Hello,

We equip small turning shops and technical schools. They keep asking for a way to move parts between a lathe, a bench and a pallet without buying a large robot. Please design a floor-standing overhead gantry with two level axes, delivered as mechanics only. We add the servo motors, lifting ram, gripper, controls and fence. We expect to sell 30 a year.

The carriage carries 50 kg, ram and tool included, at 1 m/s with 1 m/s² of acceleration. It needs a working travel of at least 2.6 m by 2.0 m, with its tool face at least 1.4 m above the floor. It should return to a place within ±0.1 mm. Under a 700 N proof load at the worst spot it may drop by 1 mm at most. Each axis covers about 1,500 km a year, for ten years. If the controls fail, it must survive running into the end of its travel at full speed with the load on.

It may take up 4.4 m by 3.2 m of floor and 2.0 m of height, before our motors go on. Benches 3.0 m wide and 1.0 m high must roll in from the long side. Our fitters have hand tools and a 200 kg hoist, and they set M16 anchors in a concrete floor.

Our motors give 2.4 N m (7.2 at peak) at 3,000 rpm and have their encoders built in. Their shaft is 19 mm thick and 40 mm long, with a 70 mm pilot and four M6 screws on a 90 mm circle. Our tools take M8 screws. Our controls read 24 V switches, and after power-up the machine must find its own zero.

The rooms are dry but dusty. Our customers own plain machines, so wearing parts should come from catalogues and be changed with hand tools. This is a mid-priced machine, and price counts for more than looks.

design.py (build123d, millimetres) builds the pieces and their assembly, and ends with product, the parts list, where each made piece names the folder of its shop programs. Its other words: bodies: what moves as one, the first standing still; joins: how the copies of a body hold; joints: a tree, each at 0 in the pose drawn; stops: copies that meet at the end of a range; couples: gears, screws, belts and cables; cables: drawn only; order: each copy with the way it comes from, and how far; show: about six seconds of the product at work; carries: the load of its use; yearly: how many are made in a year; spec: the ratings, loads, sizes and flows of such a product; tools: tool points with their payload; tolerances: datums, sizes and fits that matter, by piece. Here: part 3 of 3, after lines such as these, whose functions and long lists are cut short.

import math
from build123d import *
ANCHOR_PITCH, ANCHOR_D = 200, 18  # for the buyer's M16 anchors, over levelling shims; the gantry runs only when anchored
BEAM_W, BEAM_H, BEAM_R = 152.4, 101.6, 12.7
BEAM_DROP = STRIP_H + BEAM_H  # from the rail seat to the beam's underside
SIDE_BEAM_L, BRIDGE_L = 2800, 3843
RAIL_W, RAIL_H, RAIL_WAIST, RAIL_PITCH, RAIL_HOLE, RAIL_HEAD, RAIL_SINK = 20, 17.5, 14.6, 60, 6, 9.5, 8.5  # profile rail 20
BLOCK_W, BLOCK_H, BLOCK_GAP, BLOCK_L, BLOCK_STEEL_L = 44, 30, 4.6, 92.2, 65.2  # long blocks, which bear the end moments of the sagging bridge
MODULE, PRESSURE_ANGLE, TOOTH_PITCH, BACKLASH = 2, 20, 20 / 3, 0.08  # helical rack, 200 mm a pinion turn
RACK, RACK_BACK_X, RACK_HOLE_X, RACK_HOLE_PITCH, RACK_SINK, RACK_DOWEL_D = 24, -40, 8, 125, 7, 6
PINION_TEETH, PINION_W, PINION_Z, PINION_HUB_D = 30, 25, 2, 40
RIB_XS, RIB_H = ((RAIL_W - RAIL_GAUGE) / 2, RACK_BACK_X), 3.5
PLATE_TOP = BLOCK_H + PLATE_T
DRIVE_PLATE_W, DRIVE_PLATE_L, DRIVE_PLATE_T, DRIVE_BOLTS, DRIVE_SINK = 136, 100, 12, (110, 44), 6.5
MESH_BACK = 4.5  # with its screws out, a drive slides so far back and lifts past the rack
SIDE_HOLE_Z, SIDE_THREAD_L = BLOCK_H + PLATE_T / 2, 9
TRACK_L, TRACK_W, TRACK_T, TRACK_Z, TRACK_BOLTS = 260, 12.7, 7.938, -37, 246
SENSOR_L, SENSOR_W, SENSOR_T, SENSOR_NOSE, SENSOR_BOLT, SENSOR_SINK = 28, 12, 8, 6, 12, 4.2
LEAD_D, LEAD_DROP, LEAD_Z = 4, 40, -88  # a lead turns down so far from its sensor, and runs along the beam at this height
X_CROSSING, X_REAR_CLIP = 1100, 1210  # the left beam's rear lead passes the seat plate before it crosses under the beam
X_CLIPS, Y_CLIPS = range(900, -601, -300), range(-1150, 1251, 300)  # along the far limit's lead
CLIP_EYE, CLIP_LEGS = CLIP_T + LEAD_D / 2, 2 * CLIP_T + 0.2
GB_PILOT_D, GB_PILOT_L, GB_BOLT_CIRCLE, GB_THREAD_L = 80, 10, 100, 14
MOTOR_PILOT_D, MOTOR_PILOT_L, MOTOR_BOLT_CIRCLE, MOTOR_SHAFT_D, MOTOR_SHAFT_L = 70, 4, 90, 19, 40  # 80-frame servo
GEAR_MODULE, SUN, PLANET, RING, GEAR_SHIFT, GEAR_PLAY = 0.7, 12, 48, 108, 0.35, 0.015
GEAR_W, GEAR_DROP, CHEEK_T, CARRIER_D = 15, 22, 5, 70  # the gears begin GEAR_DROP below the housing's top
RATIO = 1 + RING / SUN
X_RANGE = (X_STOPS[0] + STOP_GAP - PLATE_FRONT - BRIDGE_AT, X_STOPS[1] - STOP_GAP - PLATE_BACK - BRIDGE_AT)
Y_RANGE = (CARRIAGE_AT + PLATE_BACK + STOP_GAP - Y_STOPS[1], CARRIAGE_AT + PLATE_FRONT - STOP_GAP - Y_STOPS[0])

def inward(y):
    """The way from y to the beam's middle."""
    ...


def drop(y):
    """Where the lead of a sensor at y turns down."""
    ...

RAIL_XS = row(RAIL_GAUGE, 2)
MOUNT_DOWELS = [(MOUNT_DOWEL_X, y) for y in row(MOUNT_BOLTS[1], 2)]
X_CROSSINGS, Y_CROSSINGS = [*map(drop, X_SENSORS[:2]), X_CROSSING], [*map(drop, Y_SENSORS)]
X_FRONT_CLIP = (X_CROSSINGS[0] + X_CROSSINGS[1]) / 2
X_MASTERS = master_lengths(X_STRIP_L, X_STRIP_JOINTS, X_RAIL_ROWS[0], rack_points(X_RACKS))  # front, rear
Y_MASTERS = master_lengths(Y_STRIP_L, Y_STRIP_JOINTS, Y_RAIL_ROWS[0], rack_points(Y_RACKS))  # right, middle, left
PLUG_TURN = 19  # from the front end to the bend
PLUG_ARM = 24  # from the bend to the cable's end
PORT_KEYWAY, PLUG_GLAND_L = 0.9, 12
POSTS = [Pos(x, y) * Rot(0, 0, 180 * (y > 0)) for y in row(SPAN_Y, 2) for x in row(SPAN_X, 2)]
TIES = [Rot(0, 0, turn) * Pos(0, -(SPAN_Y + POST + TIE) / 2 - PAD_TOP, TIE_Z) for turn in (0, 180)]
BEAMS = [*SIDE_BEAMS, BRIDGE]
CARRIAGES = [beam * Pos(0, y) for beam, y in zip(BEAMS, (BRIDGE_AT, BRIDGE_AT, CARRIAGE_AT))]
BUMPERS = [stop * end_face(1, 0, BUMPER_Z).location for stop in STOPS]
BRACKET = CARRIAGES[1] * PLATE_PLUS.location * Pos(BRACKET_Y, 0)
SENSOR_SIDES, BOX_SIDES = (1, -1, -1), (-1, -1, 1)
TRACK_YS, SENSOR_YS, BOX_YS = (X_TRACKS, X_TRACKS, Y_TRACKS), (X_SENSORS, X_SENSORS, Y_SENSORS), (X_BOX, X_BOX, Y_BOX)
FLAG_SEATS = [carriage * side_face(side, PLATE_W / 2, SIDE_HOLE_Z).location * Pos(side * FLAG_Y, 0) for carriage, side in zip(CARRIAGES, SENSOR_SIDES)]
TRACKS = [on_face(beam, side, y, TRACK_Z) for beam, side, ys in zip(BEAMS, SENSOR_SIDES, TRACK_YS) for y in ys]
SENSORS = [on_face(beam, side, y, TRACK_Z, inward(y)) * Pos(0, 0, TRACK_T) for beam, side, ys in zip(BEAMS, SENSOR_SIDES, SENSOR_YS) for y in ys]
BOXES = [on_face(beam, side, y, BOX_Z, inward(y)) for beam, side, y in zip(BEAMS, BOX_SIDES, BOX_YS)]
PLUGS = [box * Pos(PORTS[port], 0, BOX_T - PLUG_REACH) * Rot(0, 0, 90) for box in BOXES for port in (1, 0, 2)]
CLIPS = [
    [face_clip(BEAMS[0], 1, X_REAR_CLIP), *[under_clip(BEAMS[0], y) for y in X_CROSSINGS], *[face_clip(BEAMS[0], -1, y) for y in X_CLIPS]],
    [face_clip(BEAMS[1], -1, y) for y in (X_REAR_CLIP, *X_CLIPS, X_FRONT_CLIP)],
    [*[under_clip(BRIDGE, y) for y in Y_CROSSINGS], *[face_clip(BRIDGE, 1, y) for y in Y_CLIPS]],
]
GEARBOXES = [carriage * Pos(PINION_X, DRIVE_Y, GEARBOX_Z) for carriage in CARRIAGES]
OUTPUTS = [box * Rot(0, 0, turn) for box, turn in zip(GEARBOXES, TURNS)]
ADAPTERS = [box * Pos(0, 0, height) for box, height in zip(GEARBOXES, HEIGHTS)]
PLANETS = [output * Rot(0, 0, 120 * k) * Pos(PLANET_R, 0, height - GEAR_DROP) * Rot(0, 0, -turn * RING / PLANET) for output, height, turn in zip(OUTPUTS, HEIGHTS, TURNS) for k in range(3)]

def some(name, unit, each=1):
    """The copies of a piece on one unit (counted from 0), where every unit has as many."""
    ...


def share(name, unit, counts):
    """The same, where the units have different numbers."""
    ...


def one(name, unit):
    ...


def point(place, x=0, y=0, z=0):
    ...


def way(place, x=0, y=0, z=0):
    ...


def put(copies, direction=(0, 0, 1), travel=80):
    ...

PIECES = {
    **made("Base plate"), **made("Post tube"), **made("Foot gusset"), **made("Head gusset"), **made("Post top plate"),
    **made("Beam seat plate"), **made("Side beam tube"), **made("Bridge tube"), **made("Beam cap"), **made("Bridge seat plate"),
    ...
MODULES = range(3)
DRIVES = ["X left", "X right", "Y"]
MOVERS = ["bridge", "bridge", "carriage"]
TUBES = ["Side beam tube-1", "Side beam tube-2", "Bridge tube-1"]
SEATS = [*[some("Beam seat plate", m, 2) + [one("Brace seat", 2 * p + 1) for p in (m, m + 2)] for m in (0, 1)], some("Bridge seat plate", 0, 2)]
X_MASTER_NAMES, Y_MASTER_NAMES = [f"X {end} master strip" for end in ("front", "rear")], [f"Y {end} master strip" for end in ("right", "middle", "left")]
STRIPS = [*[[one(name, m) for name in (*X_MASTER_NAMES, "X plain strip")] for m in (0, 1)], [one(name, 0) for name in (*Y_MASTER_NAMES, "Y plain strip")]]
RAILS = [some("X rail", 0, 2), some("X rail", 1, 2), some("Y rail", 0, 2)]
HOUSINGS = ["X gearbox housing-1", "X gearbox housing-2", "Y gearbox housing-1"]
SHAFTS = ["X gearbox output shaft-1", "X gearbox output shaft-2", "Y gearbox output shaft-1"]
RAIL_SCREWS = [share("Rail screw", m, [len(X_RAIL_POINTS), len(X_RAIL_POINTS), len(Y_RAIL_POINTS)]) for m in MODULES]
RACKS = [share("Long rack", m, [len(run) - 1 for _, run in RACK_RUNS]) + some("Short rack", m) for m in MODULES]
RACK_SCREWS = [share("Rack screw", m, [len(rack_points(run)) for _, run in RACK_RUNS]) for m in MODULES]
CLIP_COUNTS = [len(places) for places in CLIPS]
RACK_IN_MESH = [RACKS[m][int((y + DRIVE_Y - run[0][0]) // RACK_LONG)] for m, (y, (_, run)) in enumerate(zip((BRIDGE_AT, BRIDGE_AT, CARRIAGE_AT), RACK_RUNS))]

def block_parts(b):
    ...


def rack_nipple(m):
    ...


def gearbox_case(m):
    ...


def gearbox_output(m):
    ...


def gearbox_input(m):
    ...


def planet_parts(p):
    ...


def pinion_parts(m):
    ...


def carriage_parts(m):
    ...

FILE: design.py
def copies_in(steps):
    return [c for step in steps for c in (copies_in(step["steps"]) if "group" in step else step["put"]) if not c.startswith("@")]


# ---------------------------------------------------------------- order of assembly
def post_steps(p):
    feet = [put(c, way(POSTS[p] * Rot(0, 0, 90 * k), 1, 0, 1)) for k, c in enumerate(some("Foot gusset", p, 4))]
    steps = [put(one("Base plate", p)), put(one("Post tube", p)), *feet, put(one("Post top plate", p)), put(one("Head gusset", p), way(POSTS[p], 0, 1, -1))]
    steps += [put(one("Tie seat", p), way(POSTS[p], y=-1)), put(one("Brace seat", 2 * p), way(POSTS[p], y=1))]
    return [{"group": f"post {p + 1}", "steps": steps}, put(f"@post {p + 1}")]


def sensor_steps(m):
    """Tracks, sensors, box and clips of one beam. All leads lie outside, and each sensor is changed by one screw, its clips and its plug."""
    out, back = way(TRACKS[2 * m], z=1), way(BOXES[m], z=1)
    steps = [put(some("Sensor track", m, 2), out), *[put(one("Slot nut", s), way(SENSORS[s], x=1), TRACK_L) for s in range(3 * m, 3 * m + 3)], put(some("Track screw", m, 4), out, 30)]
    steps += [put(some(name, m, 3), out, 30) for name in ("Proximity sensor", "Sensor screw")]
    steps += [put(some(name, m, n), back, 30) for name, n in (("Sensor box", 1), ("Box screw", 2), ("Earth washer", 1), ("Earth screw", 1))]
    steps += [put([one(f"Sensor plug {name}", s) for name in ("body", "ring", "pins")], back, 30) for s in range(3 * m, 3 * m + 3)]
    faces = [way(place, z=1) for place in CLIPS[m]]
    for face in sorted(set(map(tuple, faces))):
        steps += [put([c for c, f in zip(share(name, m, CLIP_COUNTS), faces) if tuple(f) == face], face, 30) for name in ("Lead clip", "Clip screw")]
    return steps


def module_steps(m):
    """A beam is welded and machined, then fitted out on trestles. Master rail, racks and blocks are clamped to their shoulders while their screws are tightened."""
    front, rear = way(BEAMS[m], y=-1), way(BEAMS[m], y=1)
    steps = [put(TUBES[m]), *map(put, STRIPS[m]), put(SEATS[m], (0, 0, -1)), *[put(c, end) for c, end in zip(some("Beam cap", m, 2), (front, rear))]]
    steps += [put(RAILS[m]), put(RAIL_SCREWS[m], travel=30), *[put(c) for c in RACKS[m]], put(RACK_SCREWS[m], travel=40)]
    steps += [put(block_parts(b), front, BRIDGE_L / 2 + 300) for b in reversed(range(4 * m, 4 * m + 4))]
    nipples = some("Grease nipple", m, 4)
    steps += [put(some("Nipple extension", m, 2), rear, 20), put(nipples[::2], front, 20), put(nipples[1::2], rear, 20)]
    steps += [put(one("Carriage plate", m)), put(some("Block screw", m, 16), travel=30), put(rack_nipple(m), rear, 20)]
    steps += [put(some(name, 2 * m + k, n), end, 30) for k, end in enumerate((front, rear)) for name, n in (("Striker", 1), ("Striker screw", 2))]
    steps += [put(some(name, m, n)) for name, n in (("Stop block", 2), ("Stop dowel", 2), ("Stop screw", 8))]
    steps += [put([one("Bumper stud", s), one("Bumper", s)], way(BUMPERS[s], z=1), 40) for s in (2 * m, 2 * m + 1)]
    steps += [put(some(name, m, n), way(FLAG_SEATS[m], z=1), 30) for name, n in (("Flag spacer", 1), ("Sensor flag", 1), ("Flag screw", 2))]
    return steps + sensor_steps(m)


def brace_steps(p):
    along, (low, high) = way(POSTS[p], y=1), some("Brace pad", p, 2)
    steps = [put(one("Brace tube", p)), put(low, way(POSTS[p], y=-1)), put(high)]
    screws = [put(some(name, 2 * p + k, 4), out, 30) for k, out in enumerate((along, (0, 0, -1))) for name in ("Brace washer", "Brace screw")]
    return [{"group": f"brace {p + 1}", "steps": steps}, put(f"@brace {p + 1}", way(POSTS[p], 0, 1, -1)), *screws]


def tie_steps(t):
    caps = [put(c, way(TIES[t], x=side)) for c, side in zip(some("Tie cap", t, 2), (-1, 1))]
    steps = [put(one("Tie tube", t)), *caps, put(some("Tie pad", t, 2), way(TIES[t], y=1))]
    return [{"group": f"tie {t + 1}", "steps": steps}, put(f"@tie {t + 1}", way(TIES[t], y=-1), 200), *[put(some(name, t, 8), way(TIES[t], y=-1), 30) for name in ("Tie washer", "Tie screw")]]


def drive_steps(m):
    """A drive is built on the bench, lowered beside the rack and pushed into mesh."""
    down, out = (0, 0, -1), way(CARRIAGES[m], x=1)
    unit = gearbox_case(m) + gearbox_output(m) + gearbox_input(m) + [c for p in range(3 * m, 3 * m + 3) for c in planet_parts(p)]
    key, *rest = pinion_parts(m)
    bench = [put(unit), put(one("Gearbox plate", m), down), put(some("Gearbox screw", m, 4), down), put(key, way(OUTPUTS[m], x=1), 20), *[put(c, down) for c in rest]]
    return [
        {"group": f"{DRIVES[m]} drive", "steps": bench}, {"put": [f"@{DRIVES[m]} drive"], "path": [way(CARRIAGES[m], x=MESH_BACK), [0, 0, 250]]},
        put(some("Drive washer", m, 4)), put(some("Drive screw", m, 4), travel=40), put(one("Push tab", m), out), put(some("Tab screw", m, 2), out, 30),
        {"group": f"{DRIVES[m]} push screw", "steps": [put(one("Push screw", m)), put(one("Lock nut", m), way(CARRIAGES[m], x=-1), 30)]}, put(f"@{DRIVES[m]} push screw", out, 30),
    ]


# The right side beam's screws and the bridge's right end are tightened last, after the bridge has been run from end to end; then the frame is anchored.
ORDER = [
    *[step for p in range(4) for step in post_steps(p)],
    *[step for m in (0, 1) for step in ({"group": f"side beam {m + 1}", "steps": module_steps(m)}, put(f"@side beam {m + 1}", travel=300))],
    put(some("Beam screw", 0, 16), travel=50),
    *[step for p in range(4) for step in brace_steps(p)],
    *[step for t in range(2) for step in tie_steps(t)],
    put(some("Bridge dowel", 0, 2), travel=30), {"group": "bridge", "steps": module_steps(2)}, put("@bridge", travel=300),
    put(some("Bridge washer", 0, 8), travel=30), put(some("Bridge screw", 0, 8), travel=50),
    *[step for m in MODULES for step in drive_steps(m)],
    put("Chain bracket-1", way(BRACKET, z=1)), put(some("Bracket screw", 0, 2), way(BRACKET, z=1), 30),
]

# ---------------------------------------------------------------- bodies, joins and joints
BODIES = {
    "frame": ["Base plate-1"],
    "bridge": [c for c in copies_in(module_steps(2)) if c not in carriage_parts(2)] + carriage_parts(0) + carriage_parts(1)
    + some("Bridge washer", 0, 8) + some("Bridge screw", 0, 8) + some("Bridge dowel", 0, 2) + ["Chain bracket-1", *some("Bracket screw", 0, 2)],
    "carriage": carriage_parts(2),
    **{f"{DRIVES[m]} pinion": gearbox_output(m) + pinion_parts(m) for m in MODULES},
    **{f"{DRIVES[m]} input": gearbox_input(m) for m in MODULES},
    **{f"{DRIVES[p // 3]} planet {p % 3 + 1}": planet_parts(p) for p in range(9)},
}

# MIG fillet, corner and flare welds, all made before machining and paint. A flare weld fills the tube's corner under each strip's outer edge;
# the inner edges are stitched, clear of the stop blocks.
WELDS = [
    *[(one("Post tube", p), c) for p in range(4) for c in (one("Base plate", p), one("Post top plate", p), one("Head gusset", p), one("Tie seat", p), one("Brace seat", 2 * p), *some("Foot gusset", p, 4))],
    *[(one("Base plate", p), c) for p in range(4) for c in some("Foot gusset", p, 4)],
    *[(one("Post top plate", p), one("Head gusset", p)) for p in range(4)],
    *[(TUBES[m], c) for m in MODULES for c in STRIPS[m] + SEATS[m] + some("Beam cap", m, 2)],
    *[(one("Brace tube", p), c) for p in range(4) for c in some("Brace pad", p, 2)],
    *[(one("Tie tube", t), c) for t in range(2) for c in some("Tie pad", t, 2) + some("Tie cap", t, 2)],
]
PRESSED = [(one("Stop dowel", s), one("Stop block", s)) for s in range(6)] + [(one("Bridge dowel", m), one("Carriage plate", m)) for m in (0, 1)]
PRESSED += [(one("Planet pin", p), SHAFTS[p // 3]) for p in range(9)]

UP = [0, 0, 1]

JOINTS = [
    {"name": "X", "type": "slide", "on": "frame", "moves": "bridge", "at": point(CARRIAGES[0], z=BLOCK_H), "axis": [0, 1, 0], "range": list(X_RANGE)},
    {"name": "Y", "type": "slide", "on": "bridge", "moves": "carriage", "at": point(CARRIAGES[2], z=BLOCK_H), "axis": [1, 0, 0], "range": list(Y_RANGE)},
    *[{"name": f"{DRIVES[m]} {end}", "type": "hinge", "on": MOVERS[m], "moves": f"{DRIVES[m]} {end}", "at": point(places[m]), "axis": UP} for m in MODULES for end, places in (("pinion", GEARBOXES), ("input", ADAPTERS))],
    *[{"name": (name := f"{DRIVES[p // 3]} planet {p % 3 + 1}"), "type": "hinge", "on": f"{DRIVES[p // 3]} pinion", "moves": name, "at": point(PLANETS[p], z=GEAR_W / 2), "axis": UP} for p in range(9)],
]
DEGREES_A_MM = 360 / (PINION_TEETH * TOOTH_PITCH)
# The force runs from each input through sun, planets, ring and carrier to the pinion and its rack, and a pinion meets every rack of its run.
COUPLES = [
    *[{"follows": f"{DRIVES[m]} pinion", "drive": DRIVES[m][0], "ratio": sense * DEGREES_A_MM, "between": [one("Pinion", m), RACK_IN_MESH[m]], "unit": True} for m, sense in enumerate((1, 1, -1))],
    *[{"follows": f"{DRIVES[p // 3]} planet {p % 3 + 1}", "drive": f"{DRIVES[p // 3]} pinion", "ratio": -RING / PLANET, "between": [one("Planet gear", p), HOUSINGS[p // 3]], "unit": True, "planet": True} for p in range(9)],
    *[{"follows": f"{DRIVES[m]} input", "drive": f"{DRIVES[m]} planet 1", "ratio": -RATIO * PLANET / RING, "between": [one("Sun gear shaft", m), one("Planet gear", 3 * m)], "unit": True} for m in MODULES],
]


# Supply: 24 V DC, 45 mA a beam, fused at 1 A in the buyer's cabinet, on pins 5 (+24 V) and 7 (0 V) of each sensor box's M12 connector.
# Box 1 (left side beam), box 2 (right side beam) and box 3 (bridge): home on pin 1, the limit next to it on pin 2, the far limit on pin 3.
# A sensor opens while its flag's blade covers it, or if its lead breaks. A limit opens 70 or more before the buffer, and stays open to the end of its stroke.
# Each X motor homes on its own sensor, which squares the bridge; the buyer's controller stops both when either trips or they differ by 1 mm.
# Motors (750 W, 2.4 N m, 7.2 at peak, 3000 rpm, with encoders), their cable chains, the stop circuit and the fence are the buyer's.
# With them a pinion pushes 730 N (2190 at peak) at 1 m/s. Each beam has an earth screw for the buyer's bond.
def sensor_lead(s):
    """From a sensor down its face, under the beam if the box lies on the other side, along the clips, and up into its plug; it is cut to length."""
    m, k = divmod(s, 3)
    beam, side, box_side, y = BEAMS[m], SENSOR_SIDES[m], BOX_SIDES[m], SENSOR_YS[m][k]
    ahead, far, bend = inward(y), k == 2, 4 * LEAD_D
    face, floor, corner, out = BEAM_W / 2 + CLIP_EYE, -BEAM_DROP - CLIP_EYE, BEAM_W / 2 - BEAM_R, BEAM_W / 2 + TRACK_T + SENSOR_T / 2
    along, down, up = (0, ahead, 0), (0, 0, -1), (0, 0, 1)
    course = [((side * out, y + ahead * (SENSOR_L - SENSOR_NOSE), TRACK_Z), along), ((side * out, drop(y), TRACK_Z - bend), down)]
    if m < 2 and far:
        course += [((side * face, X_REAR_CLIP + 60, LEAD_Z), along), ((side * face, X_REAR_CLIP, LEAD_Z), along)]
    if side != box_side:
        crossing, across = (X_CROSSINGS, None, Y_CROSSINGS)[m][k], (box_side, 0, 0)
        if m < 2 and far:
            course += [((side * face, crossing + 40, LEAD_Z + 10), along)]
        course += [((side * face, crossing, BEAM_R - BEAM_DROP), down), *[((x, crossing, floor), across) for x in (side * corner, 0, box_side * corner)]]
        if far:
            course += [((box_side * face, crossing, BEAM_R - BEAM_DROP), up), ((box_side * face, crossing + ahead * 40, LEAD_Z + 10), along)]
    elif k == 0:
        course += [((side * face, X_FRONT_CLIP + dy, LEAD_Z), along) for dy in (-10, 10)]
    if far:
        course += [((box_side * face, clip, LEAD_Z), along) for clip in (X_CLIPS, X_CLIPS, Y_CLIPS)[m]]
    x, port, z = (beam.inverse() * PLUGS[s] * Pos(PLUG_ARM, 0, PLUG_TURN)).position
    loop = bend * (2, 1.25, 1.25)[k]
    course += [((x, port - ahead * loop, z - loop), along), ((x, port, z), up), ((x, port, z + PLUG_GLAND_L), up)]
    return {"d": LEAD_D, "finish": "light grey rubber", "through": [[("frame", "frame", "bridge")[m], point(beam, *p), way(beam, *d)] for p, d in course]}


PAYLOAD_KG = 50
product = {
    "name": "Four-post rack gantry robot, two axes, mechanics for the buyer's servo motors",
    "yearly": 30,
    "pieces": PIECES,
    "bodies": BODIES,
    "joins": [[a, b, "weld"] for a, b in WELDS] + [[a, b, "press"] for a, b in PRESSED],
    "joints": JOINTS,
    "stops": [  # X meets the right beam's buffers together with these
        {"joint": "X", "at": X_RANGE[0], "between": ["Striker-1", "Bumper-1"]},
        {"joint": "X", "at": X_RANGE[1], "between": ["Striker-2", "Bumper-2"]},
        {"joint": "Y", "at": Y_RANGE[0], "between": ["Striker-6", "Bumper-6"]},
        {"joint": "Y", "at": Y_RANGE[1], "between": ["Striker-5", "Bumper-5"]},
    ],
    "couples": COUPLES,
    "cables": [sensor_lead(s) for s in range(len(SENSORS))],
    # No drives: the gantry is sold without motors. The payload includes the buyer's ram and tool.
    "tools": [{"on": "Carriage plate-3", "at": point(CARRIAGES[2], z=PLATE_TOP), "payload_kg": PAYLOAD_KG}],
    "carries": [{"on": ["Carriage plate-3"], "newtons": 10 * PAYLOAD_KG}],
    "order": ORDER,
    "show": [
        {"move": {"X": -980, "Y": -1400}, "seconds": 2.2},
        {"move": {"X": -980, "Y": 0}, "seconds": 2.2},
        {"move": {"X": 1050, "Y": 1290}, "seconds": 3.3},
        {"move": {"X": 0, "Y": 0}, "seconds": 2.2},
    ],
    "tolerances": {
        **{
            name: {  # datums: the rail's seat and its flank of the rib
                "general": "ISO 2768-mK", "datums": [[RAIL_XS[0] - RAIL_W / 4, y, 0], [RIB_XS[0], y, RIB_H / 2]],
                "features": [{"at": [RIB_XS[1], y, RIB_H / 2], "place": 0.015}, {"at": [RACK_BACK_X + RACK * 2 / 3, y, 0], "place": 0.02}],
            } for name, y in zip(X_MASTER_NAMES + Y_MASTER_NAMES, [(start + end) / 2 for start, end, _ in X_MASTERS + Y_MASTERS])
        },
        "Carriage plate": {
            "general": "ISO 2768-mK", "datums": [[0, 0, BLOCK_H], *[[x, y, SIDE_HOLE_Z] for x, y in MOUNT_DOWELS]],
            "features": [{"at": [x, y, SIDE_HOLE_Z], "size": [0, 0.015], "ra": 0.8} for x, y in MOUNT_DOWELS],
        },
        "Gearbox plate": {
            "general": "ISO 2768-mK", "datums": [[0, (GB_PILOT_D + DRIVE_PLATE_L) / 4, DRIVE_PLATE_T], [0, 0, DRIVE_PLATE_T / 2], [DRIVE_PLATE_W / 2, 0, DRIVE_PLATE_T / 2]],
            "features": [{"at": [0, 0, DRIVE_PLATE_T / 2], "size": "H7", "ra": 0.8}],
        },
    },
    "spec": {
        "size": [4000, 2800, 1750],
        "grams": 717000,
        "volts": 24,
        "mates": [["Base plate-1", f"holes {ANCHOR_PITCH}"], ["Carriage plate-3", "M8"], *[[one("Gearbox input flange", m), f"PCD {MOTOR_BOLT_CIRCLE}"] for m in MODULES]],
        "loads": [{"on": "Carriage plate-3", "newtons": 700, "way": [0, 0, -1]}],  # proof load at mid-span
    },
}
